We need a small six-axis robot arm for our assembly customers, with a force-controlled head that pushes steel pins into blind bores on curved housings. People do this by hand now and scratch the parts. The pins are 14 mm thick and 63 mm long, and the bores are 16 mm deep. The head must feel its way in, push straight down with up to 100 N, and leave the pin behind. It mustn't drop a pin if the air fails. It also carries a small camera that looks out sideways to read codes on the trays.

The flange should reach 900 mm from the base axis and carry 5 kg, head included. Repeatability should be ±0.05 mm. The three big joints should do at least 150°/s and the wrist joints 250°/s. If the power drops, the arm has to hold its pose. The tool flange must be ISO 9409-1-31.5-4-M5, so other tools fit. The bench has four M12 holes, 172 by 210 mm apart, and the foot must stay within 230 by 270 mm. Cables may leave at the back. Fitters carry the arm in by hand, so keep it under 50 kg with the head.

It works indoors among dust and splashes, so IP54. The control cabinet is separate: single-phase 230 V, good for 2.2 kW of motors, plus 24 V and air at 5 bar. Keep the arm's own wiring inside; only the tool's lines may run outside. We expect to sell 500 a year at a middle price. Cost matters, but not at the expense of accuracy. How it's made and who supplies it are up to you.

The designer's answer:

**What loads the joints**

The hard case is the arm stretched out level with 5 kg on the flange. I set 35 mm from the base axis to J2, 430 mm from J2 to J3, and 425 mm along the forearm with a 50 mm offset. That puts the wrist centre at 35 + 430 + 428 = 893 mm and the flange 99 mm further, at 992 mm. The payload alone, taken at the flange, asks 5 × 9.81 × 0.957 = 47 N m of J2 and 26 N m of J3. With the links added I estimate 149 N m and 60 N m, to be confirmed by weighing.

Accuracy picks the gearing. One arcminute of play at J1 moves the flange 992 × 0.00029 = 0.29 mm, nearly six times the allowance. Planetary gears with that much play are out, so every joint gets a strain wave reducer with its own crossed roller bearing.

**Six drives from 2.2 kW**

J1 and J2 get 750 W motors, J3 gets 400 W, and J4 to J6 get 100 W each: 2,200 W in all. Each motor has a spring-applied brake and a multiturn encoder.

- J2: the motor gives 2.4 N m; times 100 and about 70% efficiency, that is 167 N m, against the 149 needed.
- J3: a size 25 reducer is rated 67 N m, against 60.
- J1 carries no weight about its upright axis. Its size 32 unit is rated 137 N m, with 333 N m at peak for acceleration.
- J4 and J5 are rated 15 N m, which holds 49 N at 306 mm from the axis. That is about 200 mm beyond the flange, before the wrist's own weight.
- J6 is rated 5.4 N m, or 5 kg held 110 mm off its axis.

Joint speeds of 175, 200, 200, 300, 300 and 480°/s turn the motors at 3,300 to 5,000 rpm.

**Getting the wiring past the joints**

At J3 and J5 I could hang each link from one side and lead the wires through a hollow reducer. At J5 the hollow size 17 unit is 55.5 mm long, the solid-shaft one 42.5 mm. I use a fork instead. The short reducer sits in one cheek and a hollow trunnion in a ball bearing sits in the other, with the wires passing through the trunnion. The support bearings float 0.2 mm, so only the reducer locates the link along the axis.

J1 and J4 have to be hollow, so their motors stand beside the axis and drive by belt. J1's motor stands upright in a corner of the base, which keeps the foot to 208 × 240 mm. J4's belt gears down 2:1. J2's motor lies across the turret inside the root of the upper arm and drives its reducer directly. The harness crosses the end of that motor under a deeper far cover, so it never winds round it. J6 is also direct.

Acetal tubes line both hollow shafts, and service coils under the far covers take up the turns of J3 and J5. The harness parts at two bulkheads, one behind the connector plate and one under the far arm cover. Its plugs are slim enough to follow one another through the tubes, so both halves arrive finished and tested.

**Castings and the joints bolted to them**

Milled from solid, the upper arm needs a block of about 561 × 150 × 131 mm, or 30 kg, most of which becomes chips. Die casting dies for a dozen large shapes are hard to pay back at 500 a year. I choose sand castings in A356, heat treated to T6, with 2 mm of stock on machined faces and walls of mostly 4 to 8 mm. Round parts are turned, and most flat plates are laser cut.

J2's output is held to the turret by twelve M6 screws on a 60 mm circle. At 14.6 kN each and a friction of 0.15 they hold 12 × 14.6 × 0.15 × 30 = 790 N m, against a 433 N m peak. Two 8 mm dowels back them up. A spring steel ring under the heads spreads their pressure over the aluminium. J3 is done the same way with M4 screws and 4 mm dowels.

**Stopping a runaway**

I estimate 80 J in the arm and drive if J1 overruns at full speed. A fixed stop with 7 mm of squeeze would see 2 × 80 / 0.007 = 23 kN. Instead a 12 mm pin under the turret pushes a steel dog along a T-slot against a polyurethane bar. With 35 mm of travel the force is about 4.6 kN. J2 and J3 land on polyurethane bumpers, and J5 has a pin in a padded groove. J4 and J6 have software limits only. How far J4's leads can twist past 190° must be worked out, or J4 given a stop.

**The head that feels**

I could read the push from motor currents. But 0.1 N m of drag at J2's motor looks like 0.1 × 100 / 0.957 = 10 N at the flange, too coarse for finding a bore. So a force sensor sits below the flange: four 4 × 4 mm beams in 7075-T6 with foil gauges, rated 400 N and 8 N m. At 8 N m each beam in line with the load takes about 1.4 N m at the hub, and 1,400 / 10.7 = 131 MPa. Under a push or a tilt, a 0.1 mm gap closes at about 2.5 kN or 15 N m, with at most 2,500 / 4 × 6 / 10.7 = 350 MPa in the beams, before they yield at about 500.

A cross plate carries the spindle 63 mm to one side and the camera on the other. A spring shuts the spindle's collet and air opens it, so lost air leaves it shut.

**Sealing, assembly and service**

Milled faces get 1 mm nitrile gaskets squeezed to 0.8 mm. Cast faces and widely spaced screws get 3 mm foam squeezed to 2 mm on steel spacers. A lip seal closes the gap round the turning tool flange.

Assembly runs from the base up: J1 drive, turret, upper arm with its J2 drive already inside, far cheek, elbow, forearm, wrist. The harness is then drawn in and the remaining covers close over it. The head is built and calibrated on the bench as a closed unit, and four screws fix it to an adapter on the flange. Belts at J3, J4 and J5 slide on over unflanged pulleys. The encoder cell is reached by drawing out the connector plate.

**Check against the brief**

- Reach 900 mm: met with the flange pointing outward, 992 mm. With the tool pointing straight down the flange stops at 893 mm. The brief names no direction, so the buyer must say if 900 mm holds there too; the links would then grow by at least 7 mm. The pin can sit 63 mm further out. Over a bore 170 mm above the bench the wrist centre stands 205 mm above J2, and the pin still reaches 35 + √(858² − 205²) + 63 = 931 mm.
- Payload 5 kg: to be tested. On estimated masses J2 and J3 have about 10% in hand with the payload's centre at the flange. J3's 7 N m of margin is used up when that centre lies 7 / 49 = 0.14 m beyond it.
- Repeatability ±0.05 mm: to be tested.
- Speeds: met, 175°/s against 150 at the slowest big joint and 300°/s against 250 at the slowest wrist joint.
- Push of 100 N: to be tested, because the spindle's bearings have no thrust rating yet. The push puts 100 × 0.063 = 6.3 N m on the sensor's 8. The offset spindle costs that margin. The pin's tip hangs 251 mm below the beams, so side force alone is limited to 8 / 0.251 = 32 N, and to about 7 N during a full push in the worst direction. The 6.3 N m also shifts the tip by about 0.1 × 251 / 32 × 6.3 / 15 = 0.33 mm, which the controller must correct to push straight.
- Feeling the way in without scratches: to be tested on real housings.
- Leaving the pin, and holding it without air: the collet is made for both, but its spring's force isn't given. The grip must be worked out against the pin's 0.74 N and the arm's braking.
- Camera looking sideways: met, its axis lies square to the spindle's. Reading the codes is to be tested.
- Holding the pose: to be tested. All six motors have brakes, and J2's must hold about 149 / 100 = 1.5 N m. The brakes sit on the motors, so a broken belt at J3, J4 or J5 lets that link drop. The manual must set a life after which these three belts are changed, and have the arm propped before anyone reaches beneath it.
- Tool flange and bench holes: met, four M5 on a 31.5 mm circle and four M12 at 172 × 210 mm. Foot: met, 208 × 240 mm within 230 × 270.
- Under 50 kg: I budget 40 kg with the head. Adding up the pieces, handles included, gives nearer 44.7 kg, also an estimate. Both pass, but the first arm must be weighed.
- 230 V and 2.2 kW: met, 2 × 750 + 400 + 3 × 100 = 2,200 W. The cabinet must also give 2.2 A for the brakes and 3 A for the tool, 5.2 A in all at 24 V, and 5 bar for the collet.
- IP54: to be tested.
- Wiring inside: met. The tool's lines run in an outer sleeve, and its slack limits the joints' travel while the head is fitted, by how much must be worked out.
- Middle price: not costed. Reducers, motors and castings must be priced before release.

Two more points remain. Two fitters carry the arm folded. Held by its bare castings, it could slip or trap a hand, so it has three bolt-on handles with 94 mm between their feet. Each is bought for 500 N, against 44.7 × 9.81 = 439 N for the whole arm. One stands on either side of the base, 269 mm over both, and one on the back of the upper arm, clear of the joints. M5 screws hold them in bosses of the castings, and they go on once the covers are closed. Changing the J1 or J4 belt means parting the harness at a bulkhead first, because its leads run through the belt's loop.

design.py (build123d, millimetres) builds the pieces and their assembly, and ends with product, the parts list, where each made piece names the folder of its shop programs. Its other words: bodies: what moves as one, the first standing still; joins: how the copies of a body hold; joints: a tree, each at 0 in the pose drawn; couples: gears, screws, belts and cables; cables: drawn only; order: each copy with the way it comes from, and how far; show: about six seconds of the product at work; stands: false if it is held, hung or bolted down; mounted: what a wall, door or bench holds; yearly: how many are made in a year; spec: the ratings, loads, sizes and flows of such a product; drives: what moves each axis; tools: tool points with their payload; tolerances: datums, sizes and fits that matter, by piece. Part 1 of 5:

FILE: design.py
"""Six-axis arm of 900 mm reach with a force-controlled assembly head.

Turret, upper arm, elbow, forearm and wrist are each drawn in side view: X along the link, Z toward the viewer, along the joint's axis.
"""
import math
from bisect import bisect
from collections import namedtuple
from functools import cache
from itertools import accumulate

from build123d import *


# ---------------------------------------------------------------- axes and pose
J2_X, J2_Z = 35, 355
ARM_L = 430  # J2 to J3
J4_OFFSET = 50  # J3 to the J4 axis
FOREARM_L = 425  # J3 to J5, along J4
FLANGE_L = 99  # J5 to the tool flange
ARM_LEAN, FOREARM_DROP = 23, 22.5
WRIST_BEND = 90 - FOREARM_DROP  # the flange looks straight down
J1_LIMIT, J2_LIMITS, J3_LIMITS, J4_LIMIT, J5_LIMIT, J6_LIMIT = 170, (-105, 130), (-194, 63), 190, 120, 360
OVERRUN, BUMPER_OVERRUN = 2, 1  # from a software limit to the stop pads of J5, and to the bumpers of J3

TURRET = Plane.XZ.location
ARM = TURRET * Pos(J2_X, J2_Z) * Rot(0, 0, 90 - ARM_LEAN)
ELBOW = ARM * Pos(ARM_L, 0) * Rot(0, 0, ARM_LEAN - 90 - FOREARM_DROP)
FOREARM = ELBOW * Pos(FOREARM_L, J4_OFFSET)
WRIST = FOREARM * Rot(0, 0, -WRIST_BEND)
HEAD = Pos((WRIST * Pos(FLANGE_L, 0)).position)
FLIP = Rot(180, 0, 0)
ACROSS = Plane((0, 0, 0), x_dir=(0, 1, 0), z_dir=(1, 0, 0)).location  # for what is drawn across a link: its Y and Z, rising along X
UPRIGHT = Rot(-90, 0, 0)  # for what rises along Y

# ---------------------------------------------------------------- shop sizes
STOCK = 2  # on cast faces that are machined
DRAFT = 1.2
LEAD = 0.5  # lead-in chamfer
EDGE_BREAK = 0.4  # round the milled faces of the links; it isn't drawn
DRILL_POINT = 0.3  # of its diameter
PLAY = 0.04  # of a pilot in its seat
TIGHT, K5 = 0.02, 0.012  # of a dowel or a bearing's ring, and of a small bearing on its shaft
SLIP, PIN_POSITION = 0.03, 0.02  # of a reducer's dowel in its link or a diamond pin's head in its hole, and the zone in which a dowel's hole lies to the pilot
DIAMOND_PIN = (3, 4, 1)  # it clocks what a pilot centres: diameter, length of shank and of head, and width of the head's two lands
FLOAT = 0.2  # of a support bearing along its axis: the reducer's own bearing locates the link
GASKET_T, GASKET_GAP, GASKET_W = 1, 0.8, 4  # free, squeezed, and width
FOAM_T, FOAM_GAP, LIMITER_D = 3, 2, 7  # on faces that stay as cast, and where screws stand far apart: free, squeezed, and the spacers that the screws clamp
COVER_WALL, COVER_SEAT = 3.6, 6
THIN_SHEET, SHEET, THICK_SHEET, PANEL_T, PLATE, THICK_PLATE = 1.21, 1.9, 3.04, 3.42, 4.76, 6.35
PITCH = {2.5: 0.45, 3: 0.5, 4: 0.7, 5: 0.8, 6: 1, 8: 1, 10: 1, 12: 1, 16: 1.5, 20: 1.5, 25: 1.5, 36: 1.5, 40: 1.5}  # fine from M8 up
CLEAR = {2.5: 2.9, 3: 3.4, 4: 4.5, 5: 5.5, 6: 6.6, 12: 13.5}
SINK = {3: 6, 4: 8, 5: 9.5, 6: 11}
CAP_HEAD = {2.5: (4.5, 2), 3: (5.5, 2.5), 4: (7, 3), 5: (8.5, 4), 6: (10, 5), 12: (18, 10)}  # ISO 4762: diameter, key
BUTTON_HEAD = {3: (5.7, 1.65, 2), 4: (7.6, 2.2, 2.5)}  # ISO 7380: diameter, height, key
PX, NX, PY, NY, PZ, NZ = (1, 0, 0), (-1, 0, 0), (0, 1, 0), (0, -1, 0), (0, 0, 1), (0, 0, -1)

Holes = namedtuple("Holes", "kind d depth way spots through flat", defaults=[False, False])  # spots are the mouths; way leads into the metal; flat where the floor has no room for a drill's point


def tapped(m, depth, way, spots, through=False, flat=False):
    return Holes("tap", m, depth, way, spots, through, flat)


def drilled(d, depth, way, spots, through=True):
    return Holes("drill", d, depth, way, spots, through)


def reamed(d, depth, way, spots, through=False):
    return Holes("ream", d, depth, way, spots, through)


def sunk(d, depth, way, spots):
    """Counterbores and spot faces."""
    return Holes("sink", d, depth, way, spots)


def bored(d, depth, way, spot, through=False):
    """A seat that fits, with its lead-in."""
    return Holes("bore", d, depth, way, [spot], through)


def recess(d, depth, way, spot, through=False):
    return Holes("recess", d, depth, way, [spot], through)


def zero_mark(way, spot):
    """One of a pair of gauge holes, which lie in line across a joint at its zero"""
    return Holes("mark", 3, 2, way, [spot])


def polar(r, angle, at=(0, 0)):
    return at[0] + r * math.cos(math.radians(angle)), at[1] + r * math.sin(math.radians(angle))


def circle_of(d, count, start=0, at=(0, 0)):
    return [polar(d / 2, start + 360 * k / count, at) for k in range(count)]


def both(*points):
    """The points and their mirror images across the first axis."""
    return [(a, side * b) for a, b in points for side in (1, -1)]


def on_z(z, points):
    return [(a, b, z) for a, b in points]


def on_y(y, points):
    return [(a, y, b) for a, b in points]


def on_x(x, points):
    return [(x, a, b) for a, b in points]


def carried(frame, points):
    return [tuple((frame * Pos(*p)).position)[:len(p)] for p in points]


# ---------------------------------------------------------------- bought units
# AC servomotors: lengths run back from the mounting face. The small one has four tapped holes, of which two are used, and a flat; the others have plain holes and a key.
Motor = namedtuple("Motor", "watts frame corners flange stator brake length encoder pilot spigot pcd screw shaft reach key grams")
MOTOR_750 = Motor(750, 80, 100, 8, 66, 98, 121, 60, 70, 3, 90, 5, 19, 30, 6, 2700)
MOTOR_400 = Motor(400, 60, 79, 7, 62, 90, 112, 48, 50, 3, 70, 4, 14, 25, 5, 1550)
MOTOR_100 = Motor(100, 40, 53, 5, 48, 73, 89, 34, 30, 2.5, 46, 4, 8, 18, 0, 560)
FLAT = 0.5  # on the small shafts
LARGE_PLUG, SOCKET_H = (19, 12), 3  # width, height
# Contacts stand in two rows: six at 3 mm pitch for a motor's phases, earth and brake, and ten or eight at 1.5 mm for signals.
POWER_TONGUE, SIGNAL_TONGUE, ENCODER_TONGUE = (9, 6), (8, 4), (6, 4)
SMALL_PLUG, SMALL_SOCKET, SMALL_TONGUE_L, CREEPAGE = (20, 9, 15), (19.5, 6), 5, 3  # it goes on from behind the motor: width, height, length; its socket's radius and length; the gap between mains and encoder

# Strain wave units with crossed roller bearings: z = 0 is the flange's face toward the output, which lies at z = front; a negative back is a seat for an adapter.
# The hollow units are stock ones, with a tapped input end. The other four are stock gear sets in flanges ordered for the arm, whose hole circles are estimates
# An input shaft runs in two ball bearings, one in the back plate and one in the output's hub, which take the belt's pull.
Reducer = namedtuple("Reducer", "size ratio od flange pcd count screw body back_d back front proud out out_t out_pcd out_count out_screw bore shaft stub grams end_d end_pcd end_screw pin pin_pcd", defaults=[0] * 5)
HOLLOW_32 = Reducer(32, 100, 147, 11, 132, 12, 5, 115, 115, 32.5, 14, 4, 97, 20, 72, 12, 5, 36, 44, 7, (3060, 900, 400), 54, 45, 4)
CUP_32 = Reducer(32, 100, 138, 12, 125, 12, 6, 113, 90, -3, 45, 5, 80, 17, 60, 12, 6, 26, 0, 0, (2260, 730, 340), pin=8, pin_pcd=40)
CUP_25 = Reducer(25, 100, 100, 10, 91, 12, 4, 82, 70, 8, 36, 4, 56, 13, 38, 12, 4, 0, 14, 13.5, (1060, 330, 220), pin=4, pin_pcd=23)
HOLLOW_17 = Reducer(17, 50, 84, 7, 74, 12, 3, 64, 64, 28.5, 13, 3.5, 54, 14, 40, 12, 3, 19, 24, 7, (680, 200, 120), 32, 25.5, 3)
THIN_17 = Reducer(17, 80, 79, 7, 71, 8, 3, 63, 50, 6.5, 19, 3, 40, 9, 27, 8, 3, 0, 8, 10, (470, 120, 65))
CUP_14 = Reducer(14, 50, 73, 7, 65, 6, 3, 56, 56, -2, 27, 3, 31, 11, 14, 6, 3, 7, 0, 0, (400, 85, 35), pin=3, pin_pcd=25)
INPUT_TAP, PIN_DEPTH = 4.5, 5

# Round-tooth belts: land and back lie inside and outside the pitch line. Only the motor's pulley has flanges, so a belt slides on over the other one.
# At J1 the hollow pulley has them and carries the belt, and the motor's plain pulley comes up into its slack loop.
Belt = namedtuple("Belt", "pitch width teeth motor_teeth centres land back tooth rim hub", defaults=[0])
J1_BELT = Belt(5, 15, 36, 30, 59.8, 0.57, 1.17, 2.06, 1.25)
J3_BELT = Belt(5, 9, 30, 30, 162.5, 0.57, 1.17, 2.06, 1, 8)
J4_BELT = Belt(3, 6, 40, 20, 45.5, 0.38, 0.8, 1.15, 1)  # 2:1 leaves the motor 17 N m at the joint after the hollow unit's 0.27 N m of drag
J5_BELT = Belt(3, 6, 30, 30, 112.5, 0.38, 0.8, 1.15, 1, 5)
SLIDE, J1_PULLEY_W, J1_PULLEY_COLLAR = 3, 16, (57, 3)  # length of the tensioning slots; the hollow pulley's width, and the collar that centres it on the reducer's input
J1_SLACK = 5  # the J1 motor comes in so far inboard, where its pulley clears the belt's teeth
KEY, KEY_SEAT, KEY_WAY = (8, 3), 1.8, 1.4  # DIN 6885 A 3 x 3 x 8: length and width, and its depth in shaft and hub
J2_BEARING, J3_BEARING, J4_BEARING, J5_BEARING = (120, 136, 8), (60, 78, 10), (25, 37, 7), (50, 65, 7)  # bore, outside, width
J2_SEAL, J6_SEAL, FLANGE_SEAL = (19, 32, 5), (8, 16, 4), (40, 50, 5)
ORING_CORD, ORING_GROOVE = 1.5, (2, 1.2)  # the groove's width and depth
J2_BUMPER, J3_BUMPER, BUMPER_SCREWS = (18, 70, 6), (15, 70, 5), both((0, 27))  # square bars of solid polyurethane: side, length, floor under the screws, which are clear of where the link lands
J1_PIN, J5_PIN = (12, 40), (5, 16)  # hardened stop pins: diameter, length
TERMINAL_T, TERMINAL_L, EARTH_BOSS_R = 0.8, 18.3, 7  # ring terminals of the earth leads
HANDLE, HANDLE_GRIP, HANDLE_SCREWS = (130, 20, 41, 18, 10), 9, [(-56, 0), (56, 0)]  # carrying handles: length, width, height, length of a foot, thickness of the bar; and what their screws clamp

# ---------------------------------------------------------------- base
FOOT_X, FOOT_Y, FOOT_H, FOOT_R = 103, 120, 18, 16
FOOT_BOLTS, FOOT_SEAT, FOOT_WASHER = both((86, 105), (-86, 105)), 15, (24, 13, 2.5)  # M12 with washers ISO 7089
FOOT_GRIP = FOOT_SEAT + FOOT_WASHER[2]  # the bolts' length suits the user's bench, and they are drawn as far as its top
BASE_H, BASE_WALL, BASE_R, BASE_CORNER, BASE_CROWN, SIDE_R = 210, 5, 32, 61.5, 1.8, 300
BASE_TOP_R, BASE_BEVEL = 108, 37  # the corners fall away from this radius, under the arm at its forward stop
BASE_LEVELS = [(10, -4), (19, -4), (21, -1.5), (26, 0), (160, 0), (175, -1.2), (192, -4), (BASE_H + STOCK, -4.5)]  # height, inset
J1_SEAT, DECK_T, DECK_D = 195, 14, 184
# J1's stop: at 172 degrees a pin under the turret meets a steel dog, which slides along a greased T-slot in the deck against a buffer 100 long.
STOP_R, STOP_AT, J1_PIN_END = 83, 65, J1_SEAT + 4
J1_GROOVE = (82, 16, 27.5, 80)  # radius, width, depth, half angle
J1_NECK, J1_LIP, J1_WINDOW, J1_GROOVE_WALL = 7.938, 3.5, 36, (4.5, 6)  # between the lips, their thickness, the half angle that is open for dog and buffers, and the slot's side and floor
DOG_T, DOG_FOOT, DOG_HEAD, DOG_H, DOG_R, J1_BUFFER = 12.7, 44, 11, 43.9, 80.6, (13, 20)  # the buffer's width and height
ZERO_PIN_D = 5  # a gauge pin drops through the skirt into the deck at J1's zero
J1_OUT = J1_SEAT + HOLLOW_32.flange + HOLLOW_32.front
J1_INPUT = J1_SEAT - HOLLOW_32.back - HOLLOW_32.stub
J1_MOTOR_Z, J1_MOTOR_AT = 128, polar(J1_BELT.centres, 45)
J1_PLATE_TOP = J1_MOTOR_Z + THICK_PLATE
J1_PLATE_SCREWS, J1_RIBS = [(72, -10), (72, -26), (-10, 72), (-26, 72)], [(72, -18), (-18, 72)]
BASE_EARTHS = [(-58, -73), (-42, -73)]  # for the power socket's earth and for the turret's
GUARD_AT, GUARD = polar(5.5, 225), (30, 26, 33, 1.5, 16)  # a bushing in the motor plate keeps the harness off plate and motor: hole, bore, collar, its height, length
POST_AT, POST_FLATS, POST_L, J1_TIE, J1_SWAY = (-24, 17), 8, 80, 54, (-14, 6)  # the post that the harness is tied to, the tie's height, and how far it draws the harness aside
RELIEF_W, RELIEF_H, BOTTOM_LAP, BOTTOM_SEAL_W = 100, 6.5, 9, 7  # the channel under the foot; how far the cover laps the opening, and its gasket's width
BOTTOM_SCREWS, BOTTOM_NOTCHES, BOTTOM_BOSS_R = both((40, 93), (-40, 93), (93, 40), (-93, 40)), [90, -90, 90, -90, 0, 0, 180, 180], 9
FEED_BEAD_X = -86.5  # a bead inside the rear wall, through which the casting's risers feed these bosses
PANEL_X, PANEL_Z, PANEL_W, PANEL_H, PANEL_RIM = -96, 95, 116, 116, 12  # the connector plate
PANEL_SCREWS, PANEL_NOTCHES = [(y, PANEL_Z + z) for y in (-52, 52) for z in (-52, 0, 52)], [225, 180, 135, -45, 0, 45]
BASE_SOCKETS, AIR_INLET, AIR_D = [(20, 113), (-28, 108)], (-22, 134), 10
POWER_SHELL, SIGNAL_SHELL = (40, 36), (25, 23)  # threads of the two sockets, in the plate and for the plug: neither plug fits the other's socket
BASE_CABLES = 16, 12
BATTERY_BOARD, BATTERY_Z, BOARD_T, SPACER_H = (68, 32), 69, 1.6, 5
BATTERY_SCREWS, BATTERY_PLUG = both((-30, 12), (30, 12)), (19, 12.2)
HOLDER_PEGS = [(-23.2, 6), (23.2, -6)]  # Keystone 2460 holder for an AA cell
J1_TUBE = (34, 30, 58, 2.5, 83)  # outside, bore, collar, its height, length
# The harness parts at two bent bulkheads, behind the connector plate and under the far arm cover. Power and signals have couplers of their own, a row of each,
# whose plugs are slim enough to follow one another through the J1 and J4 tubes
Bulkhead = namedtuple("Bulkhead", "span screw height columns rows facing")
BULKHEAD_EDGE, BULKHEAD_SET, BULKHEAD_R = 4.5, 8.5, 3  # from its screws to its edges and to its upright; its corners
COUPLER_WALL, COUPLER_FRONT, COUPLER_BACK, COUPLER_PLUG = 1.5, 5, 12, 8  # a socket's wall, its lengths from the bulkhead's face, and the length of a plug's tongue and of its grip
BASE_BULKHEAD = Bulkhead(79, 4, 35, {name: 11 * (k - 2.5) for k, name in enumerate(("J2", "J3", "J4", "J5", "J6", "signal"))}, (11.5, 26.5), Pos(0, BULKHEAD_SET + THIN_SHEET) * UPRIGHT * Rot(0, 0, 90))
ARM_BULKHEAD = Bulkhead(56, 3, 27, {name: 15 * (k - 1.5) for k, name in enumerate(("J4", "J5", "J6", "signal"))}, (10, 21), Pos(0, BULKHEAD_SET) * Rot(90, 0, 0))
BULKHEAD_Z, BULKHEAD_GAP = 86, 30  # the height of the one in the base, and its spacers
HANDLE_WALL, BASE_HANDLES = 9, [Rot(0, 0, turn) * Pos(0, BASE_CORNER + BASE_R, 100) * UPRIGHT for turn in (0, 180)]  # the wall with its bosses, and the handles' seats on its flat sides
BASE_HOLES = {
    "deck": recess(DECK_D, BASE_H - J1_SEAT, NZ, (0, 0, BASE_H)),
    "reducer seat": bored(HOLLOW_32.body + PLAY, DECK_T, NZ, (0, 0, J1_SEAT), True),
    "reducer screws": tapped(5, 10.5, NZ, on_z(J1_SEAT, circle_of(HOLLOW_32.pcd, 12, 15))),
    "fixture holes": drilled(CLEAR[6], DECK_T, NZ, on_z(J1_SEAT, circle_of(HOLLOW_32.pcd - 4, 6))),  # they hold the casting on the mill, and the reducer's flange shuts them
    "zero pin": reamed(ZERO_PIN_D, 6, NZ, [(-STOP_R, 0, J1_SEAT)]),
    "bolt seats": sunk(26, FOOT_H + 3 - FOOT_SEAT, NZ, on_z(FOOT_H + 3, FOOT_BOLTS)),
    "bolt holes": drilled(CLEAR[12], FOOT_H, PZ, on_z(0, FOOT_BOLTS)),
    "table dowels": reamed(6, 8, PZ, on_z(0, [(-64, -104), (64, 104)])),
    "bottom screws": tapped(4, 7.5, PZ, on_z(RELIEF_H, BOTTOM_SCREWS)),
    "motor plate seats": sunk(26, STOCK + 1, PZ, on_z(J1_PLATE_TOP - STOCK - 1, [*J1_PLATE_SCREWS, (66, -18), (75, -18), (-18, 66), (-18, 75)])),
    "motor plate screws": tapped(5, 11, PZ, on_z(J1_PLATE_TOP, J1_PLATE_SCREWS)),
    "earth seats": sunk(19, STOCK + 1, PZ, on_z(J1_PLATE_TOP - STOCK - 1, BASE_EARTHS)),
    "earth screws": tapped(4, 7, PZ, on_z(J1_PLATE_TOP, BASE_EARTHS)),
    "panel screws": tapped(4, 7.5, PX, on_x(PANEL_X, PANEL_SCREWS)),
    **{f"{side} handle screws": tapped(5, HANDLE_WALL, tuple(-Plane(seat).z_dir), carried(seat, on_z(0, HANDLE_SCREWS)), True) for side, seat in zip(("left", "right"), BASE_HANDLES)},
}

# ---------------------------------------------------------------- turret: outlines are discs (x, y, radius) that a band runs round
TURRET_Y, SKIRT_R, HEAD_R = 212, 93, 74
CHEEK_IN, CHEEK_OUT, CHEEK_FLOOR, CHEEK_RIM, TURRET_W = 60, 88, 6, 6, 109
FAR_W = 121  # the far cover is deeper: under it the harness crosses the end of the J2 motor, and so never winds round it
CHEEK = [(-57, 231, 18), (56, 229, 16), (132, 262, -60), (J2_X, J2_Z, HEAD_R), (150, 250, 225)]
CHEEK_TOP = [(-38, 244, 14), (38, 242, 12), (132, 262, -82), (J2_X, J2_Z, 52), (150, 250, 200)]
CHEEK_SCREWS = [(0, 220), polar(67, 157, CHEEK[2]), polar(67, 10, (J2_X, J2_Z)), polar(67, 95, (J2_X, J2_Z)), (-48, 341), (-68, 246)]
CHEEK_NOTCHES = [-90, -23, 10, 95, 155, 180]  # the way each screw's notch opens
CHEEK_PLAQUE = (J2_X + 2, J2_Z + 3, 56, 20)
J1_FLOOR, J1_FLOOR_D, TROUGH = J1_OUT + 10, 84, (-43, 43, 45)  # back, front, half width
LID = Pos(0, 260) * Rot(0, 0, -23) * Rot(-90, 0, 0)  # the slope between the cheeks
LID_X, LID_W = (-55, 55), 114
LID_SCREWS, LID_NOTCHES = both((-48, 50), (48, 50)), [180, 180, 0, 0]
# The bumpers' seats on the casting, each square to the arm's flank, which meets its bumper a degree past the limit and has 5 degrees more before any metal
J2_SEATS = [Pos(-61, 284) * Rot(0, 0, 16) * UPRIGHT, Pos(60, 234.5) * Rot(0, 0, -32) * UPRIGHT]
STOP_PIN_AT = polar(STOP_R, 180 - STOP_AT)  # x and z, in a boss of the near cheek
J2_MARK = 130  # where the gauge holes stand with the arm upright
J2_OUT, J2_HUB_T, J2_HUB_R = 85, 10, 58
J2_RING = (76, 30, 2.66)  # a steel ring spreads the output screws' load over the casting, and keeps the dowels in: outside, bore, thickness
HUB_PLUG, HUB_RING = (16, 12, 21, 3), (20, 1.5)  # screw plug DIN 908 and its ring DIN 7603: behind them lies the screw that frees the J2 motor
CHEEK_EARTH = (36, 250, -CHEEK_IN - 13)
J2_AT = (J2_X, J2_Z)
CHEEK_BOLTS, CHEEK_DOWELS = [(-57, 228), (-57, 263), (52, 228), (-40, 228)], [(-51, 245), (33, 229)]
CHEEK_WEBS = [(-37, 364), (76, 297)]  # they fill the wedges beside the hub
CHEEK_PADS = [(-62, 246, 50, 78), (-48, 220, 36, 34), (50, 222, 52, 32), (17, 282, 18, 30), (-14, 276, 58, 17)]  # middle, length, height
CABLE_WINDOW, CHEEK_WINDOW = (-14, 242.5, 47, 17), (-14, 245, 47, 22)  # middle, length, height
CLAMP_SPAN, CLAMP_W, CLAMP_GAP, CLAMP_H = 62, 10, 46, 10  # harness clamps: screws, width, room for the rubber insert
CLAMP_SQUEEZE = 0.4  # by which an insert is higher than its clamp, and its holes are smaller than the leads
CLAMP_LANES = {"J2": (7, -18.5), "J3": (6, -11), "J4": (5, -4.5), "J5": (5, 1.5), "J6": (5, 7.5), "signal": (4, 13), "air": (4, 18)}  # diameter and place of each lead
CHEEK_CLAMP = Pos(-14, 276, -CHEEK_IN - CHEEK_FLOOR - 3) * FLIP
TURRET_HOLES = {
    "reducer room": recess(HOLLOW_32.body + 2, J1_OUT - 3 - TURRET_Y, PY, (0, TURRET_Y, 0)),
    "J1 pilot": bored(HOLLOW_32.out + PLAY, 3, PY, (0, J1_OUT - 3, 0)),
    "tube collar": recess(J1_TUBE[2] + 0.2, J1_TUBE[3], PY, (0, J1_OUT, 0)),
    "cable way": recess(54, J1_FLOOR - J1_OUT, PY, (0, J1_OUT, 0), True),
    "J1 screws": drilled(CLEAR[5], J1_FLOOR - J1_OUT, PY, on_y(J1_OUT, circle_of(HOLLOW_32.out_pcd, 12, 15))),
    "stop pin": reamed(J1_PIN[0] - TIGHT, J1_PIN_END + J1_PIN[1] - TURRET_Y, PY, on_y(TURRET_Y, [STOP_PIN_AT])),
    "zero pin": reamed(ZERO_PIN_D, 12, PY, [(-STOP_R, TURRET_Y, 0)], True),
    "J2 pilot": bored(CUP_32.out + PLAY, 3, PZ, (*J2_AT, J2_OUT - 3)),
    "J2 screws": drilled(CLEAR[6], J2_HUB_T, NZ, on_z(J2_OUT + J2_HUB_T, circle_of(CUP_32.out_pcd, 12, 0, J2_AT))),
    "J2 pins": reamed(CUP_32.pin + SLIP, J2_HUB_T, PZ, on_z(J2_OUT, circle_of(CUP_32.pin_pcd, 2, 90, J2_AT)), True),
    "hub plug": tapped(HUB_PLUG[0], J2_HUB_T, NZ, [(*J2_AT, J2_OUT + J2_HUB_T)], True),
    "cover screws": tapped(4, 8.5, NZ, on_z(CHEEK_OUT, CHEEK_SCREWS)),
    "cheek bolts": tapped(6, 11, PZ, on_z(-CHEEK_IN, CHEEK_BOLTS)),
    "cheek dowels": reamed(6 - TIGHT, 9, PZ, on_z(-CHEEK_IN, CHEEK_DOWELS)),
    "lid screws": tapped(4, 8, tuple(-Plane(LID).z_dir), carried(LID, on_z(0, LID_SCREWS))),
    **{f"{side} bumper screws": tapped(4, 10, tuple(-Plane(seat).z_dir), carried(seat, on_z(0, BUMPER_SCREWS))) for side, seat in zip(("rear", "front"), J2_SEATS)},
}
J2_RACE, J2_SHOULDER = CHEEK_IN + 1, 125  # where the support bearing begins, and what it bears on
CHEEK_HOLES = {
    "bearing seat": bored(J2_BEARING[1] + PLAY, 1 + J2_BEARING[2] + 2 * FLOAT, NZ, (*J2_AT, -CHEEK_IN)),
    "bearing lip": recess(J2_BEARING[1] - 5, 5, NZ, (*J2_AT, -J2_RACE - J2_BEARING[2]), True),
    "bolts": drilled(CLEAR[6], 12, NZ, on_z(-CHEEK_IN, CHEEK_BOLTS)),
    "dowels": reamed(6 + TIGHT, 12, NZ, on_z(-CHEEK_IN, CHEEK_DOWELS), True),
    "bolt seats": sunk(12, 4, PZ, on_z(-CHEEK_IN - 13, CHEEK_BOLTS)),
    "clamp seats": sunk(22, 4, PZ, carried(CHEEK_CLAMP, [(k * CLAMP_SPAN / 4, 0, 4) for k in range(-2, 3)])),
    "clamp screws": tapped(3, CHEEK_FLOOR + 5, NZ, carried(CHEEK_CLAMP, on_z(-CHEEK_FLOOR - 3, circle_of(CLAMP_SPAN, 2))), True),
    "earth seat": sunk(19, 4, PZ, [(*CHEEK_EARTH[:2], CHEEK_EARTH[2] - 4)]),
    "earth screw": tapped(4, 7, PZ, [CHEEK_EARTH]),
    "cover screws": tapped(4, 8.5, PZ, on_z(-CHEEK_OUT, CHEEK_SCREWS)),
    "J2 zero": zero_mark((*polar(-1, J2_MARK), 0), (*polar(HEAD_R, J2_MARK, J2_AT), -CHEEK_IN - 6)),
}

# ---------------------------------------------------------------- upper arm: rows are x, y from, y to, half width, fullness
ARM_ROWS = [(30, -62, 38, 45, 3.5), (72, -60, 25, 43, 3.5), (104, -55, 23, 43, 3.5), (136, -50, 26, 47, 3.7), (170, -45, 34, 56, 4.2), (205, -42, 44, 69, 5.5),
            (246, -42, 52, 78, 8), (307, -47, 55, 80, 8), (368, -52, 56.5, 80, 8), (ARM_L, -57.5, 57.5, 80, 8)]
ARM_ROOM = [(34, -55, 30, 38, 3.5), (72, -54, 19, 37, 3.5), (104, -49, 17, 37, 3.5), (136, -44, 20, 41, 3.7), (170, -39, 28, 48, 4.2), (205, -36, 38, 53, 5.5),
            (246, -36, 46, 53, 7), (306, -41, 49, 53, 7)]
BARREL_W, BARREL_BORE, BARREL_RING = 57, 108, 18
ARM_SIDE, ARM_GAP, CROTCH_R, CROTCH_WALL, ARM_W = 62, 50.5, 12, 4.5, 100
# J3's bumpers sit on the two edges of the crotch, square to where the elbow's underside and its top land on them. They take the 21 J of a full-speed overrun in 7 mm
J3_LANDINGS = [(122.5, 3.1), (79.5, 97.1)]  # on the elbow
J3_SEATS = [ARM.inverse() * ELBOW * Rot(0, 0, -limit - side * BUMPER_OVERRUN) * Pos(*at) * Rot(-90 * side, 0, 0) * Pos(0, 0, -J3_BUMPER[0]) for limit, at, side in zip(J3_LIMITS[::-1], J3_LANDINGS, (1, -1))]
J3_SEAT_EDGES = [carried(seat, [(side * (J3_BUMPER[0] / 2 + 1), 0) for side in (1, -1)]) for seat in J3_SEATS]
ARM_CROTCH = [*J3_SEAT_EDGES[0], (312, -18), (312, 26), *J3_SEAT_EDGES[1][::-1]]
J3_SEAT_RIB = (-6, 12, -40, 40, -15, 0)  # solid metal behind each seat
J2_ADAPTER_T, J2_MOTOR_TURN = 10, -30  # the motor's flat side, down which the harness runs, lies opposite the cheek's clamp near the middle of J2's range
J2_MOTOR_Z = J2_OUT - CUP_32.front - CUP_32.flange - J2_ADAPTER_T
J3_LINE = Pos(ARM_L, 0) * Rot(0, 0, -1.6)  # the middle line of the covers and the belt
ARM_COVER, ARM_COVER_TOP = [(0, 0, 55), (-180, 0, 43.5)], [(0, 0, 33), (-178, 0, 27)]
ARM_COVER_RELIEFS = [(101.5, 10), (99, 14)]  # diameter and depth, over the reducer's flange and screws
ARM_COVER_SCREWS, ARM_COVER_NOTCHES = both((-68, 44.5), (-198, 33)), [90, -90, 118, -118]
ARM_PLAQUE = (-96, 0, 66, 34)
J3_MOTOR_X = -J3_BELT.centres
J3_PLATE_SCREWS = [(J3_MOTOR_X - 42, 0), *both((J3_MOTOR_X + 42, 18))]
J3_WINDOW, ARM_WINDOW = (J3_MOTOR_X, 0, 68, 65), (-176, 0, 72, 52)
J3_AT, J3_KEEP_PCD = (ARM_L, 0), 90
ARM_CLAMP, ARM_PARTING = (J3_LINE * Pos(x, 0, -ARM_SIDE) * Rot(0, 0, -90) * FLIP for x in (-100, -145))  # their Y points back to J2
ARM_HANDLE = Pos(226, 50) * Rot(0, 0, 10) * UPRIGHT  # on the arm's back, between the J2 bumper's landing and the elbow's
ARM_HOLES = {
    "J2 drive seat": bored(CUP_32.od + 2 * PLAY, BARREL_W - J2_MOTOR_Z, NZ, (0, 0, BARREL_W)),
    "J2 motor way": recess(BARREL_BORE, BARREL_RING + 1, NZ, (0, 0, J2_MOTOR_Z), True),
    "J2 screws": tapped(6, 14.6, NZ, on_z(J2_MOTOR_Z, circle_of(CUP_32.pcd, 12, 15)), flat=True),
    "spigot bore": recess(BARREL_BORE, 24, PZ, (0, 0, -J2_RACE - J2_BEARING[2]), True),
    "J3 reducer seat": bored(CUP_25.body + PLAY, ARM_SIDE - ARM_GAP, NZ, (*J3_AT, ARM_SIDE), True),
    "J3 reducer screws": tapped(4, ARM_SIDE - ARM_GAP, NZ, on_z(ARM_SIDE, circle_of(CUP_25.pcd, 12, 15, J3_AT)), True),
    "motor plate screws": tapped(4, ARM_SIDE - ARM_GAP, NZ, carried(J3_LINE, on_z(ARM_SIDE, J3_PLATE_SCREWS)), True),
    "fixture holes": drilled(CLEAR[5], ARM_SIDE - ARM_GAP, NZ, carried(J3_LINE, on_z(ARM_SIDE, both((J3_MOTOR_X - 40, 11))))),  # they hold the casting on the mill, and lie under the cover
    "near cover screws": tapped(4, 7.5, NZ, carried(J3_LINE, on_z(ARM_SIDE, ARM_COVER_SCREWS))),
    "bearing seat": bored(J3_BEARING[1], J3_BEARING[2] + 2 * FLOAT, PZ, (*J3_AT, -ARM_SIDE)),
    "bearing lip": recess(J3_BEARING[1] - 4, 2, PZ, (*J3_AT, J3_BEARING[2] - ARM_SIDE), True),
    "retainer screws": tapped(4, ARM_SIDE - ARM_GAP, PZ, on_z(-ARM_SIDE, circle_of(J3_KEEP_PCD, 4, 45, J3_AT)), True),
    "clamp screws": tapped(3, 6.5, PZ, carried(ARM_CLAMP, on_z(0, circle_of(CLAMP_SPAN, 2)))),
    "handle seats": sunk(34, STOCK + 1, tuple(-Plane(ARM_HANDLE).z_dir), carried(ARM_HANDLE, on_z(STOCK + 1, HANDLE_SCREWS))),
    "handle screws": tapped(5, 8.2, tuple(-Plane(ARM_HANDLE).z_dir), carried(ARM_HANDLE, on_z(0, HANDLE_SCREWS))),
    "bulkhead screws": tapped(3, 6.5, PZ, carried(ARM_PARTING, on_z(0, circle_of(ARM_BULKHEAD.span, 2)))),
    "far cover screws": tapped(4, 7.5, PZ, carried(J3_LINE, on_z(-ARM_SIDE, ARM_COVER_SCREWS))),
    **{f"{side} bumper screws": tapped(4, 8.5, tuple(-Plane(seat).z_dir), carried(seat, on_z(0, BUMPER_SCREWS))) for side, seat in zip(("front", "rear"), J3_SEATS)},
    "J2 zero": zero_mark((*polar(-1, J2_MARK - 90), 0), (*polar(HEAD_R, J2_MARK - 90), 5 - BARREL_W)),
    "J3 zero": zero_mark(NX, (ARM_L + 56.3, 0, 6 - ARM_SIDE)),
}

# ---------------------------------------------------------------- elbow
ELBOW_BACK, J4_SEAT, NECK_R, ELBOW_W, DRUM_R, ELBOW_WALL = -50, 150, 47, 48, 56, 5
NECK = (J4_OFFSET - NECK_R, J4_OFFSET + NECK_R, NECK_R, 2)
ELBOW_END = (-54, 97, 46, 5)
ELBOW_ROWS = [(ELBOW_BACK - STOCK, *ELBOW_END), (-30, -52, 97.5, 46, 5), (0, -40, 98, 46, 5), (32, -16, 98, 46, 4.6), (64, 1, 98, 46, 4), (96, 4, 97.5, 46.5, 3), (128, *NECK), (J4_SEAT + STOCK, *NECK)]
ELBOW_ROOM = [(ELBOW_BACK - 22, -48, 91, 40, 5), (ELBOW_BACK, -48, 91, 40, 5), (-30, -46, 92, 40.5, 5), (0, -33, 92.5, 40.5, 5), (32, -9, 92.5, 40.5, 4.6), (64, 7, 92.5, 40.5, 4), (96, 9.5, 92, 41, 3), (136, 9, 91, 41, 2)]
CAP_ROWS = [(-88, -10, 58, 25, 3), (-84, -22, 68, 33, 3.4), (-76, -35, 79, 40, 4), (-64, -48, 91, 44, 4.6), (ELBOW_BACK - GASKET_GAP, -53.5, 96.5, 45.5, 5), (ELBOW_BACK + 1, -53.8, 96.8, 45.7, 5)]
CAP_ROOM = [(-84.4, -8, 56, 23, 3), (-81.5, -18.5, 65, 30, 3.4), (-74, -31.5, 75.5, 36.5, 4), (-63, -44, 87, 40.3, 4.6), (ELBOW_BACK - GASKET_GAP, -49.7, 92.7, 41.8, 5), (ELBOW_BACK + 2, -50, 93, 42, 5)]
CAP_SCREWS, CAP_NOTCHES = [(90, 0), (32, 39), (-47, 0), (32, -39)], [0, 90, 180, -90]
J3_OUT, J3_WEB, J3_OPENING, J3_TRUNNION_PCD = ARM_SIDE - CUP_25.front, 8, 46, 53
J4_PLATE_X, J4_PLATE_T, J4_MOTOR_SIDE = -40, 8, -10  # the motor stays 1.7 or more from the heads of the J3 output screws
J4_MOTOR_AT = (J4_OFFSET - math.sqrt(J4_BELT.centres ** 2 - J4_MOTOR_SIDE ** 2), J4_MOTOR_SIDE)
J4_BELT_TURN = math.degrees(math.atan2(J4_MOTOR_SIDE, J4_MOTOR_AT[0] - J4_OFFSET))
J4_PLATE_SCREWS, J4_PLATE_DOWELS = [(75, 14), (75, -14), (-26, 6), (-26, -22)], [(75, 0), (-26, -8)]
J4_SHELVES = [(79, 0, 20, 48), (-33, -8, 26, 44)]  # middle, height, width
J4_INPUT = J4_SEAT - HOLLOW_17.back - HOLLOW_17.stub
J4_PULLEY_X = J4_PLATE_X - J4_PLATE_T - 2.5
ELBOW_RIBS = [(113, 137, 0, 14), (73, 86, 85, 100)]  # inside, where the bumpers land: x and y from and to
J3_RING = (45, 18, SHEET)  # a steel ring spreads the output screws' load over the casting, and keeps the dowels in: outside, bore, thickness
ELBOW_HOLES = {
    "reducer room": recess(CUP_25.body + 3, ELBOW_W - J3_OUT - 3, NZ, (0, 0, ELBOW_W)),
    "J3 pilot": bored(CUP_25.out + PLAY, 3, NZ, (0, 0, J3_OUT + 3)),
    "J3 screws": drilled(CLEAR[4], J3_WEB, NZ, on_z(J3_OUT, circle_of(CUP_25.out_pcd, 12))),
    "J3 pins": reamed(CUP_25.pin + SLIP, J3_WEB, NZ, on_z(J3_OUT, circle_of(CUP_25.pin_pcd, 2, 90)), True),
    "trunnion seat": bored(J3_OPENING, 11, PZ, (0, 0, -ELBOW_W), True),
    "J3 screw seat": recess(J3_OPENING - 0.4, STOCK + 1, PZ, (0, 0, J3_OUT - J3_WEB - STOCK - 1)),
    "trunnion screws": tapped(3, 7, PZ, on_z(-ELBOW_W, circle_of(J3_TRUNNION_PCD, 6))),
    "J4 reducer seat": bored(HOLLOW_17.body + PLAY, 15, NX, (J4_SEAT, J4_OFFSET, 0), True),
    "J4 reducer screws": tapped(3, 8, NX, on_x(J4_SEAT, circle_of(HOLLOW_17.pcd, 12, 15, (J4_OFFSET, 0)))),
    "plate screws": tapped(4, 9.5, PX, on_x(J4_PLATE_X, J4_PLATE_SCREWS)),
    "plate dowels": reamed(4 - TIGHT, 7, PX, on_x(J4_PLATE_X, J4_PLATE_DOWELS)),
    "cap screws": tapped(4, 7, PX, on_x(ELBOW_BACK, CAP_SCREWS)),
    "J3 zero": zero_mark(PZ, (0, 62, -ELBOW_END[2])),
    "J4 zero": zero_mark(NY, (J4_SEAT - 3.5, J4_OFFSET + NECK_R, 0)),
}

# ---------------------------------------------------------------- forearm, with its origin on J5
ROOT_X = J4_SEAT + 1.5 - FOREARM_L
J4_OUT, J4_WEB, J4_WEB_D = J4_SEAT + HOLLOW_17.flange + HOLLOW_17.front - FOREARM_L, 7, 47.5
FORE_ROWS = [(ROOT_X - STOCK, -NECK_R, NECK_R, NECK_R, 2), (-252, -NECK_R, NECK_R, NECK_R, 2.05), (-226, -46.5, 46.5, 51, 3), (-200, -46, 46, 60, 6), (-170, -46, 46, 64, 8), (0, -46, 46, 64, 8)]
FORE_ROOM = [(J4_OUT + J4_WEB + 1, -41, 41, 41, 2.1), (-226, -41, 41, 41, 3), (-200, -41, 41, 40, 5), (-86, -41, 41, 40, 6)]
FORE_SIDE, FORE_GAP, FORE_WALL_X, FORE_W, ACCESS_D = 48, 39, -80, 78, 54
FORE_CROTCH = [(FORE_WALL_X - 8, -47), (FORE_WALL_X, -38), (FORE_WALL_X, 38), (FORE_WALL_X - 8, 47)]  # its edges are cut back, so that the wrist clears them even at J5's hard stops
FORE_COVER, FORE_COVER_TOP = [(0, 0, 44.3), (-186, 32.3, 12), (-186, -32.3, 12)], [(0, 0, 31), (-146, 23, 8), (-146, -23, 8)]
FORE_COVER_SCREWS, FORE_COVER_NOTCHES = both((-34, 38.5), (-92, 38.5), (-180, 38.5)), [90, -90] * 3
FORE_PLAQUE = (-62, 0, 40, 22)
J5_MOTOR_X = -J5_BELT.centres
J5_PLATE_SCREWS = both((J5_MOTOR_X - 30, 18), (J5_MOTOR_X + 30, 18))  # outside the belt, where a key reaches them to tighten it
J5_WINDOW, FORE_WINDOW = (J5_MOTOR_X, 0, 48, 46), (-132, 0, 88, 46)
J5_KEEP_PCD = 74
USER_PAD, USER_SOCKET, USER_AIR = (-172, 0, 54, 30, 52), (-161, 0), (-186, 0)  # middle, length, width, top
J4_TUBE = (17, 14, 30, 34, 2)  # outside, bore, bush, collar, its height
J4_BRIDGE_GAP = 13  # from the motor plate to the bridge that carries the tube's rear end
J4_TUBE_END = J4_PLATE_X - J4_PLATE_T - J4_BRIDGE_GAP - 4 - FOREARM_L
FORE_CLAMP = Pos(-76, 0, -FORE_SIDE) * Rot(0, 0, -90) * FLIP
FORE_HOLES = {
    "flange room": recess(HOLLOW_17.od + 1.5, J4_OUT - 2.5 - ROOT_X, PX, (ROOT_X, 0, 0)),
    "J4 pilot": bored(HOLLOW_17.out + PLAY, 2.5, PX, (J4_OUT - 2.5, 0, 0)),
    "bush collar": recess(J4_TUBE[3] + 0.2, J4_TUBE[4], PX, (J4_OUT, 0, 0)),
    "bush seat": recess(J4_TUBE[2] + 0.1, J4_WEB, PX, (J4_OUT, 0, 0), True),
    "J4 screws": drilled(CLEAR[3], J4_WEB, PX, on_x(J4_OUT, circle_of(HOLLOW_17.out_pcd, 12, 15))),
    "J5 reducer seat": bored(THIN_17.body + PLAY, FORE_SIDE - FORE_GAP, NZ, (0, 0, FORE_SIDE), True),
    "J5 reducer screws": tapped(3, FORE_SIDE - FORE_GAP, NZ, on_z(FORE_SIDE, circle_of(THIN_17.pcd, 8, 22.5)), True),
    "motor plate screws": tapped(3, FORE_SIDE - FORE_GAP, NZ, on_z(FORE_SIDE, J5_PLATE_SCREWS), True),
    "near cover screws": tapped(3, 6, NZ, on_z(FORE_SIDE, FORE_COVER_SCREWS)),
    "bearing seat": bored(J5_BEARING[1], J5_BEARING[2] + 2 * FLOAT, PZ, (0, 0, -FORE_SIDE)),
    "bearing lip": recess(J5_BEARING[1] - 4, 2.5, PZ, (0, 0, J5_BEARING[2] - FORE_SIDE), True),
    "retainer screws": tapped(3, FORE_SIDE - FORE_GAP, PZ, on_z(-FORE_SIDE, circle_of(J5_KEEP_PCD, 3, 60)), True),
    "stop pin": reamed(J5_PIN[0] - TIGHT, FORE_SIDE - FORE_GAP, PZ, [(J5_KEEP_PCD / 2, 0, -FORE_SIDE)], True),
    "clamp screws": tapped(3, FORE_SIDE - FORE_GAP, PZ, carried(FORE_CLAMP, on_z(0, circle_of(CLAMP_SPAN, 2))), True),
    "far cover screws": tapped(3, 6, PZ, on_z(-FORE_SIDE, FORE_COVER_SCREWS)),
    "user socket": tapped(16, 12, NY, on_y(USER_PAD[4], [USER_SOCKET]), True),
    "user air": tapped(10, 12, NY, on_y(USER_PAD[4], [USER_AIR]), True),
    "J4 zero": zero_mark(NY, (ROOT_X + 3.5, NECK_R, 0)),
    "J5 zero": zero_mark(NY, (0, 45.2, 4.5 - FORE_SIDE)),
}

# ---------------------------------------------------------------- wrist, with X along J6
WRIST_D, WRIST_BACK, WRIST_FRONT, WRIST_W, WRIST_DRUM, WRIST_BORE, WRIST_CAP_H = 72, -46, 44, 37, 43, 57, 10
J5_OUT, J5_WEB, J5_OPENING, J5_TRUNNION_PCD = FORE_SIDE - THIN_17.front, 4.5, 36, 43
J6_ADAPTER_T, J6_SLEEVE_GAP = 8, 6  # the flange's rim stands so far out of the gear housing
J6_FACE = WRIST_FRONT + J6_ADAPTER_T + CUP_14.flange
J6_OUT = J6_FACE + CUP_14.front
# The stop groove ends in pads. Behind each pad the groove's end is a hard shoulder, which the pin reaches before the castings meet
Groove = namedtuple("Groove", "r width depth half pad")


def groove_for(r, width, depth, pad, pin, travel):
    return Groove(r, width, depth, travel / 2 + OVERRUN + math.degrees((pin[0] / 2 + pad - width / 2) / r), pad)


J5_GROOVE = groove_for(J5_KEEP_PCD / 2, 6.35, 6, 4, J5_PIN, 2 * J5_LIMIT)
WRIST_CAP_SCREWS = circle_of(63.5, 4, 45)
WRIST_HOLES = {
    "reducer room": recess(THIN_17.body + 2, WRIST_W - J5_OUT - 2, NZ, (0, 0, WRIST_W)),
    "J5 pilot": bored(THIN_17.out + PLAY, 2, NZ, (0, 0, J5_OUT + 2)),
    "J5 screws": drilled(CLEAR[3], J5_WEB, NZ, on_z(J5_OUT, circle_of(THIN_17.out_pcd, 8))),
    "trunnion seat": bored(J5_OPENING, 16, PZ, (0, 0, -WRIST_W), True),
    "J5 screw seat": recess(J5_OPENING - 2, 4, PZ, (0, 0, J5_OUT - J5_WEB - 4)),
    "trunnion screws": tapped(3, 6, PZ, on_z(-WRIST_W, circle_of(J5_TRUNNION_PCD, 4, 45))),
    "adapter seat": bored(WRIST_BORE + 2, 2.5, NX, (WRIST_FRONT, 0, 0)),
    "J6 screws": tapped(3, 7, NX, on_x(WRIST_FRONT, circle_of(CUP_14.pcd, 6))),
    "cap screws": tapped(3, 7, PX, on_x(WRIST_BACK, WRIST_CAP_SCREWS)),
    "J5 zero": zero_mark(NY, (0, WRIST_DRUM, 12 - WRIST_W)),
}

# ---------------------------------------------------------------- tool flange, ISO 9409-1-31.5-4-M5, and the head; depths count from the flange
ISO_RIM, ISO_RECESS, ISO_PCD, ISO_PIN, ISO_DEPTH = 40, 20, 31.5, 5, 9.5  # 6.5 of the recess lies clear above its screws
ADAPTER_D, ADAPTER_T, ADAPTER_PILOT, ADAPTER_SOCKET = 88, 8, (46, 2), 4  # its socket centres it on the flange's rim, and its pilot centres the sensor
MARK_NOTCH = (6.35, 3.5)  # it leaves the flange's zero mark in sight: width, depth
SENSOR_BASE_END, SENSOR_POCKET, SENSOR_SPACER_H = 22, (50, 8), 3
SENSOR_SCREWS, SENSOR_PIN = both(polar(38.5, 65), polar(38.5, 115)), (-38.5, 0)  # they hold the closed sensor to the adapter, and are reached from below beside the cross plate
SENSOR_D, SENSOR_TOP, SENSOR_H, SENSOR_BORE, SENSOR_PCD = 66, 20, 26, 49, 56.5
# The sensor is rated 400 N and 8 N m: 130 MPa in its beams. Its cover lands on the ring at about 15 N m or 2.5 kN, before they yield
HUB_D, HUB_H, HUB_PCD, HUB_PINS, BEAM_W, BEAM_H, OVERLOAD_GAP, WINDOW_R = 24, 8, 15, circle_of(17, 2), 4, 4, 0.1, 1.7
BEAM_END, RING_PIN, SEAL_D, SEAL_LAP = SENSOR_BORE / 2 - 0.5, (-28.75, 0), 64.4, 3  # a soft band lies in a rebate over the gap
SENSOR_COVER_H, TOOL_PCD, TOOL_PILOT, TOOL_PIN = 13, 50, 31.5, 6  # the sensor's tool face has the sizes of ISO 9409-1-50-4-M6
SENSOR_BOARD_D, SENSOR_BOARD_SCREWS, GAUGE = 47, circle_of(ISO_PCD + 4, 2, 90), (10, 3.6, 0.2)
GAUGE_PLUGS, SENSOR_PLUG, CABLE_HOLE = [(19.2, 0), (0, -11.3), (-19.2, 0), (0, 11.3)], (9, -16.5), (6.5, (16.5, -8.8))  # on the board; the cable's plug passes the hole
CROSS_TOP, CROSS_T = SENSOR_TOP + SENSOR_H + SENSOR_COVER_H, 14
TOOL_X, TOOL_D, TOOL_PILOT_D, TOOL_SCREWS = 63, 36, 14, circle_of(25, 3, 60)
CROSS_PLAN = [(-77, 10, 10), (-77, -10, 10), (0, 0, SENSOR_D / 2), (TOOL_X, 0, 19), (0, 0, SENSOR_D / 2)]
TOOL_BODY, TOOL_COLLAR, CHUCK_D, CHUCK_L, PIN_D, PIN_L, PIN_GRIP = 99, 25, 25, 51, 14, 43, 20
COLLET_D, COLLET_BORE, COLLET_LIP = PIN_D + 1.4, PIN_D - 0.2, 1.5  # the jaws, shut on nothing, and the lip of the nose that keeps them in
COLLET_SLEEVE, COLLET_STROKE, PIN_SEAT = (-26, -46), 3, 16  # air lifts the sleeve and opens the collet; the depth of the bore that takes the pin
CAMERA_X, CAMERA_D, CAMERA_L, LENS_L, BLOCK = -54, 26, (-48, 30), 18, (50, 24, 19)
CAMERA_SCREWS, CAMERA_PORTS = [(-14, 0), (10, 0)], [(-11, 31), (8, 26)]
FIXTURE, WORK, BOSS = (172, 200, 25), (134, 160, 150), (19, 170, 30, 6)  # the boss: diameter, top, collar, its height
SLEEVE_D, TIE_W, TIE_T, ARM_TIE, ELBOW_TIE = 28, 4.8, 1.3, 90, 141

TETHER, J2_TIE = 33, -56  # the sleeve hangs on a slack tether from the arm's tie, clear of the far cheek
ARM_SLEEVE_AT = (ARM_TIE + TETHER, -6, -61.5)
EYE_D, EYE_T, TIE_HEAD, EYE_SWING = 10.6, 1.9, (8, 5.6), 18  # the tie with a screw eye that holds the sleeve to the sensor's base, where it doesn't load the sensor


# ================================================================ modelling helpers
def section(x, y0, y1, half, n):
    """A link's outline across X: n = 2 is an ellipse, 8 nearly square. Both halves lean in from z = 0 by the draft."""
    y, wide, lean, edges = (y0 + y1) / 2, (y1 - y0) / 2, math.tan(math.radians(DRAFT)) * half, []
    for high in (half, -half):
        turns = [k * math.pi / 400 for k in range(401)]
        rise = [abs(math.sin(t)) ** (2 / n) if 0 < k < 400 else 0 for k, t in enumerate(turns)]
        fine = [Vector(x, y + (wide - lean * r) * math.copysign(abs(math.cos(t)) ** (2 / n), math.cos(t)), high * r) for t, r in zip(turns, rise)]
        run = [0, *accumulate((b - a).length for a, b in zip(fine, fine[1:]))]
        spots = [(bisect(run, s := run[-1] * k / 16) - 1, s) for k in range(1, 16)]
        points = [fine[0], *(fine[i] + (fine[i + 1] - fine[i]) * ((s - run[i]) / (run[i + 1] - run[i])) for i, s in spots), fine[-1]]
        ways = [Vector(0, -lean, way * high).normalized() * (run[-1] / 16) for way in (1, -1)]
        edges.append(Edge.make_spline(points, ways, parameters=list(range(17)), scale=False))
    return Wire(edges)


def between(rows, s, steps):
    """The row at s along the steps, on curves that pass through the rows and never overshoot them."""
    rates = [[(v - u) / h for u, v in zip(a, b)] for a, b, h in zip(rows, rows[1:], steps)]
    slopes = [rates[0], *([2 * p * q / (p + q) if p * q > 0 else 0 for p, q in zip(a, b)] for a, b in zip(rates, rates[1:])), rates[-1]]
    k = 0
    while k < len(steps) - 1 and s > steps[k]:
        s, k = s - steps[k], k + 1
    t, h = s / steps[k], steps[k]
    return [(1 + 2 * t) * (1 - t) ** 2 * a + t * (1 - t) ** 2 * h * p + t * t * (3 - 2 * t) * b + t * t * (t - 1) * h * q for a, b, p, q in zip(rows[k], rows[k + 1], slopes[k], slopes[k + 1])]


def flowing(rows, count=16):
    """A smooth solid along X through the rows."""
    steps = [math.hypot(b[0] - a[0], max(abs(v - u) for u, v in zip(a[1:4], b[1:4]))) for a, b in zip(rows, rows[1:])]
    return Solid.make_loft([section(*between(rows, k * sum(steps) / (count - 1), steps)) for k in range(count)])


def band(discs, inset=0, z=0):
    """The outline of a band laid anticlockwise round discs; a negative radius is a hollow."""
    discs = [(Vector(x, y, z), r - inset) for x, y, r in discs]
    turns = [math.atan2((b - a).Y, (b - a).X) - math.acos((r - s) / (b - a).length) for (a, r), (b, s) in zip(discs, discs[1:] + discs[:1])]
    edges = []
    for k, (centre, r) in enumerate(discs):
        start, (after, s) = turns[k - 1], discs[(k + 1) % len(discs)]
        sweep = (turns[k] - start) % math.tau - (r < 0) * math.tau
        ways = [Vector(math.cos(start + f * sweep), math.sin(start + f * sweep)) for f in (0, 0.5, 1)]
        edges += [Edge.make_three_point_arc(*(centre + w * r for w in ways)), Edge.make_line(centre + ways[2] * r, after + ways[2] * s)]
    return Wire(edges)


def oblong(x, y, length, width, r=6):
    return [(x + a * (length / 2 - r), y + b * (width / 2 - r), r) for a, b in ((1, -1), (1, 1), (-1, 1), (-1, -1))]


def slab(discs, *levels):
    """A solid through one outline at levels (z, inset)."""
    return Solid.make_loft([band(discs, inset, z) for z, inset in levels], ruled=True)


def drafted(discs, z0, z1, inset=0, draft=1.5):
    """A solid that narrows from z0 to z1."""
    return slab(discs, (z0, inset), (z1, inset + abs(z1 - z0) * math.tan(math.radians(draft))))


def turned(profile):
    """A solid of revolution about Z through corners (r, z)."""
    return Solid.revolve(Face(Wire.make_polygon([(r, 0, z) for r, z in profile])), 360, Axis.Z)


def post(at, r, z0, z1, draft=2):
    """A round boss or core that narrows from z0 to z1."""
    return Pos(*at) * turned([(0, z0), (r, z0), (r - abs(z1 - z0) * math.tan(math.radians(draft)), z1), (0, z1)])


def block(x0, x1, y0, y1, z0, z1):
    return Solid.make_box(x1 - x0, y1 - y0, z1 - z0, Plane((x0, y0, z0)))


def lathe(profile):
    """Revolves a profile into the piece being built."""
    revolve(Face(Wire.make_polygon([(r, 0, z) for r, z in profile])), Axis.Z)


def remove(*solids):
    add(list(solids), mode=Mode.SUBTRACT)


def full_depth(holes):
    """How deep the full size goes: a through hole runs out past the wall."""
    return holes.depth + holes.through * {"tap": 2 * PITCH.get(holes.d, 0), "drill": 0.5, "ream": 1}.get(holes.kind, 0)


def pilot_depth(holes):
    """How deep the drill goes under a tap or a reamer."""
    return full_depth(holes) + (2 * PITCH[holes.d] if holes.kind == "tap" else 1)


def pilot_size(holes):
    return holes.d - PITCH[holes.d] if holes.kind == "tap" else round(holes.d - (0.2 if holes.d < 13 else 0.5), 1)


def drill(*groups):
    """Cuts groups of holes into the piece being built."""
    for holes in groups:
        r, deep = holes.d / 2, full_depth(holes)
        profile = [(0, 0), (r + LEAD, 0), (r, LEAD)] if holes.kind == "bore" else [(0, 0), (r, 0)]
        profile += [(r, deep)]
        if holes.kind in ("tap", "ream"):
            profile += [(pilot_size(holes) / 2, deep), (pilot_size(holes) / 2, pilot_depth(holes))]
        tool = turned([*profile, (0, profile[-1][1] + DRILL_POINT * holes.d * (holes.kind == "mark"))])
        remove(*(Plane(spot, z_dir=holes.way).location * tool for spot in holes.spots))


def round_end(row):
    """The last row of a fork swung half a turn about the joint's axis."""
    half = Face(section(0, *row[1:])) & block(-1, 1, -200, 0, -200, 200)
    return Pos(row[0], 0) * Solid.revolve(half.faces()[0], 180, Axis.Z)


def fork_gap(crotch, end, half, reach, wall=0):
    """The room between two cheeks, from a crotch through corners (x, y); with a wall."""
    corners = [(crotch[0][0], -reach), *crotch, (crotch[-1][0], reach)]
    levels = [band(oblong((x + end) / 2, 0, end - x, 2 * half, CROTCH_R), -wall, math.copysign(wall, y) - y) for x, y in corners]
    return Rot(90, 0, 0) * Solid.make_loft(levels, ruled=True)


def stop_groove(r, width, depth, half, middle, z):
    with BuildSketch(Plane.XY.offset(z)) as groove:
        SlotArc(Edge.make_circle(r, start_angle=middle - half, end_angle=middle + half), width)
    return Solid.extrude(groove.sketch.face(), (0, 0, depth))


SHOULDER = Bezier((0, 0), (0.62, 0.035), (0.88, 0.3), (1, 1))  # a cover's flank: share of its height, share of its way in


def crowned(rim, top, height, inset=0, wall=0):
    """A cover's body from its rim, with stock under it, to its flat top; with a wall, the room in it."""
    low, wires = -STOCK - 0.3 * wall, []
    for h, f, _ in (SHOULDER @ (k / 5) for k in range(6)):
        discs = [[u + (v - u) * f for u, v in zip(a, b)] for a, b in zip(rim, top)]
        wires.append(band(discs, inset + wall * (1 - 0.6 * f), low + h * (height - wall - low)))
    return Solid.make_loft(wires)


def notch_width(m):
    return {3: 8.2, 4: 8.5}[m]


def notches(screws, ways, m, z):
    """Open seats for a cover's screws."""
    return [slab([(*p, notch_width(m) / 2), (*polar(14, way, p), notch_width(m) / 2)], (z, 0), (z + 40, 0)) for p, way in zip(screws, ways)]


Cover = namedtuple("Cover", "rim top height inset screws ways m plaque reliefs", defaults=[()])
TURRET_COVER = Cover(CHEEK, CHEEK_TOP, TURRET_W - CHEEK_OUT - GASKET_GAP, 1, CHEEK_SCREWS, CHEEK_NOTCHES, 4, CHEEK_PLAQUE)
FAR_COVER = TURRET_COVER._replace(height=FAR_W - CHEEK_OUT - GASKET_GAP)
UPPER_COVER = Cover(ARM_COVER, ARM_COVER_TOP, ARM_W - ARM_SIDE - FOAM_GAP, 0, ARM_COVER_SCREWS, ARM_COVER_NOTCHES, 4, ARM_PLAQUE, ARM_COVER_RELIEFS)
SIDE_COVER = Cover(FORE_COVER, FORE_COVER_TOP, FORE_W - FORE_SIDE - GASKET_GAP, 0, FORE_COVER_SCREWS, FORE_COVER_NOTCHES, 3, FORE_PLAQUE)


def cover_holes(c):
    return drilled(CLEAR[c.m], COVER_SEAT, PZ, on_z(0, c.screws))


def cover_skin(c):
    with BuildPart() as skin:
        add(crowned(c.rim, c.top, c.height, c.inset))
        add(slab(oblong(*c.plaque, 5), (c.height - 1, 0), (c.height + 1, 1.2)))  # the field for the name plate
    return skin.part


def cover_core(c, prints=15):
    with BuildPart() as core:
        add(crowned(c.rim, c.top, c.height, c.inset, COVER_WALL))
        add(drafted(c.rim, -STOCK - 0.5, -STOCK - prints, c.inset + COVER_WALL + 1, 3))
        remove(*(post(p, notch_width(c.m) / 2 + 3.8, c.height, -STOCK - prints - 1) for p in c.screws))
    return core.part


def cover(c):
    with BuildPart() as shell:
        add(cover_skin(c))
        remove(cover_core(c))
        split(bisect_by=Plane.XY)
        remove(*notches(c.screws, c.ways, c.m, COVER_SEAT), *(post((0, 0), d / 2, -1, depth, 0) for d, depth in c.reliefs))
        drill(cover_holes(c))
    return shell.part


def gasket(outer, inner, screws, m):
    with BuildPart() as seal:
        with BuildSketch():
            add(Face(outer))
            add(Face(inner), mode=Mode.SUBTRACT)
            with Locations(*screws):
                Circle(CLEAR[m] / 2 + GASKET_W)
                Circle(CLEAR[m] / 2, mode=Mode.SUBTRACT)
            add(Face(outer), mode=Mode.INTERSECT)
        extrude(amount=GASKET_T, dir=PZ)
    return seal.part


def cover_gasket(c):
    return gasket(band(c.rim, c.inset), band(c.rim, c.inset + GASKET_W), c.screws, c.m)


# ================================================================ castings: each is its skin, with stock, less its core
def crowned_plan(x, y, r, crown):
    """A rounded oblong whose ends bulge, which gives them draft from y = 0."""
    bulge = x + r + crown - SIDE_R
    return [(x, -y, r), (bulge, 0, SIDE_R), (x, y, r), (-x, y, r), (-bulge, 0, SIDE_R), (-x, -y, r)]
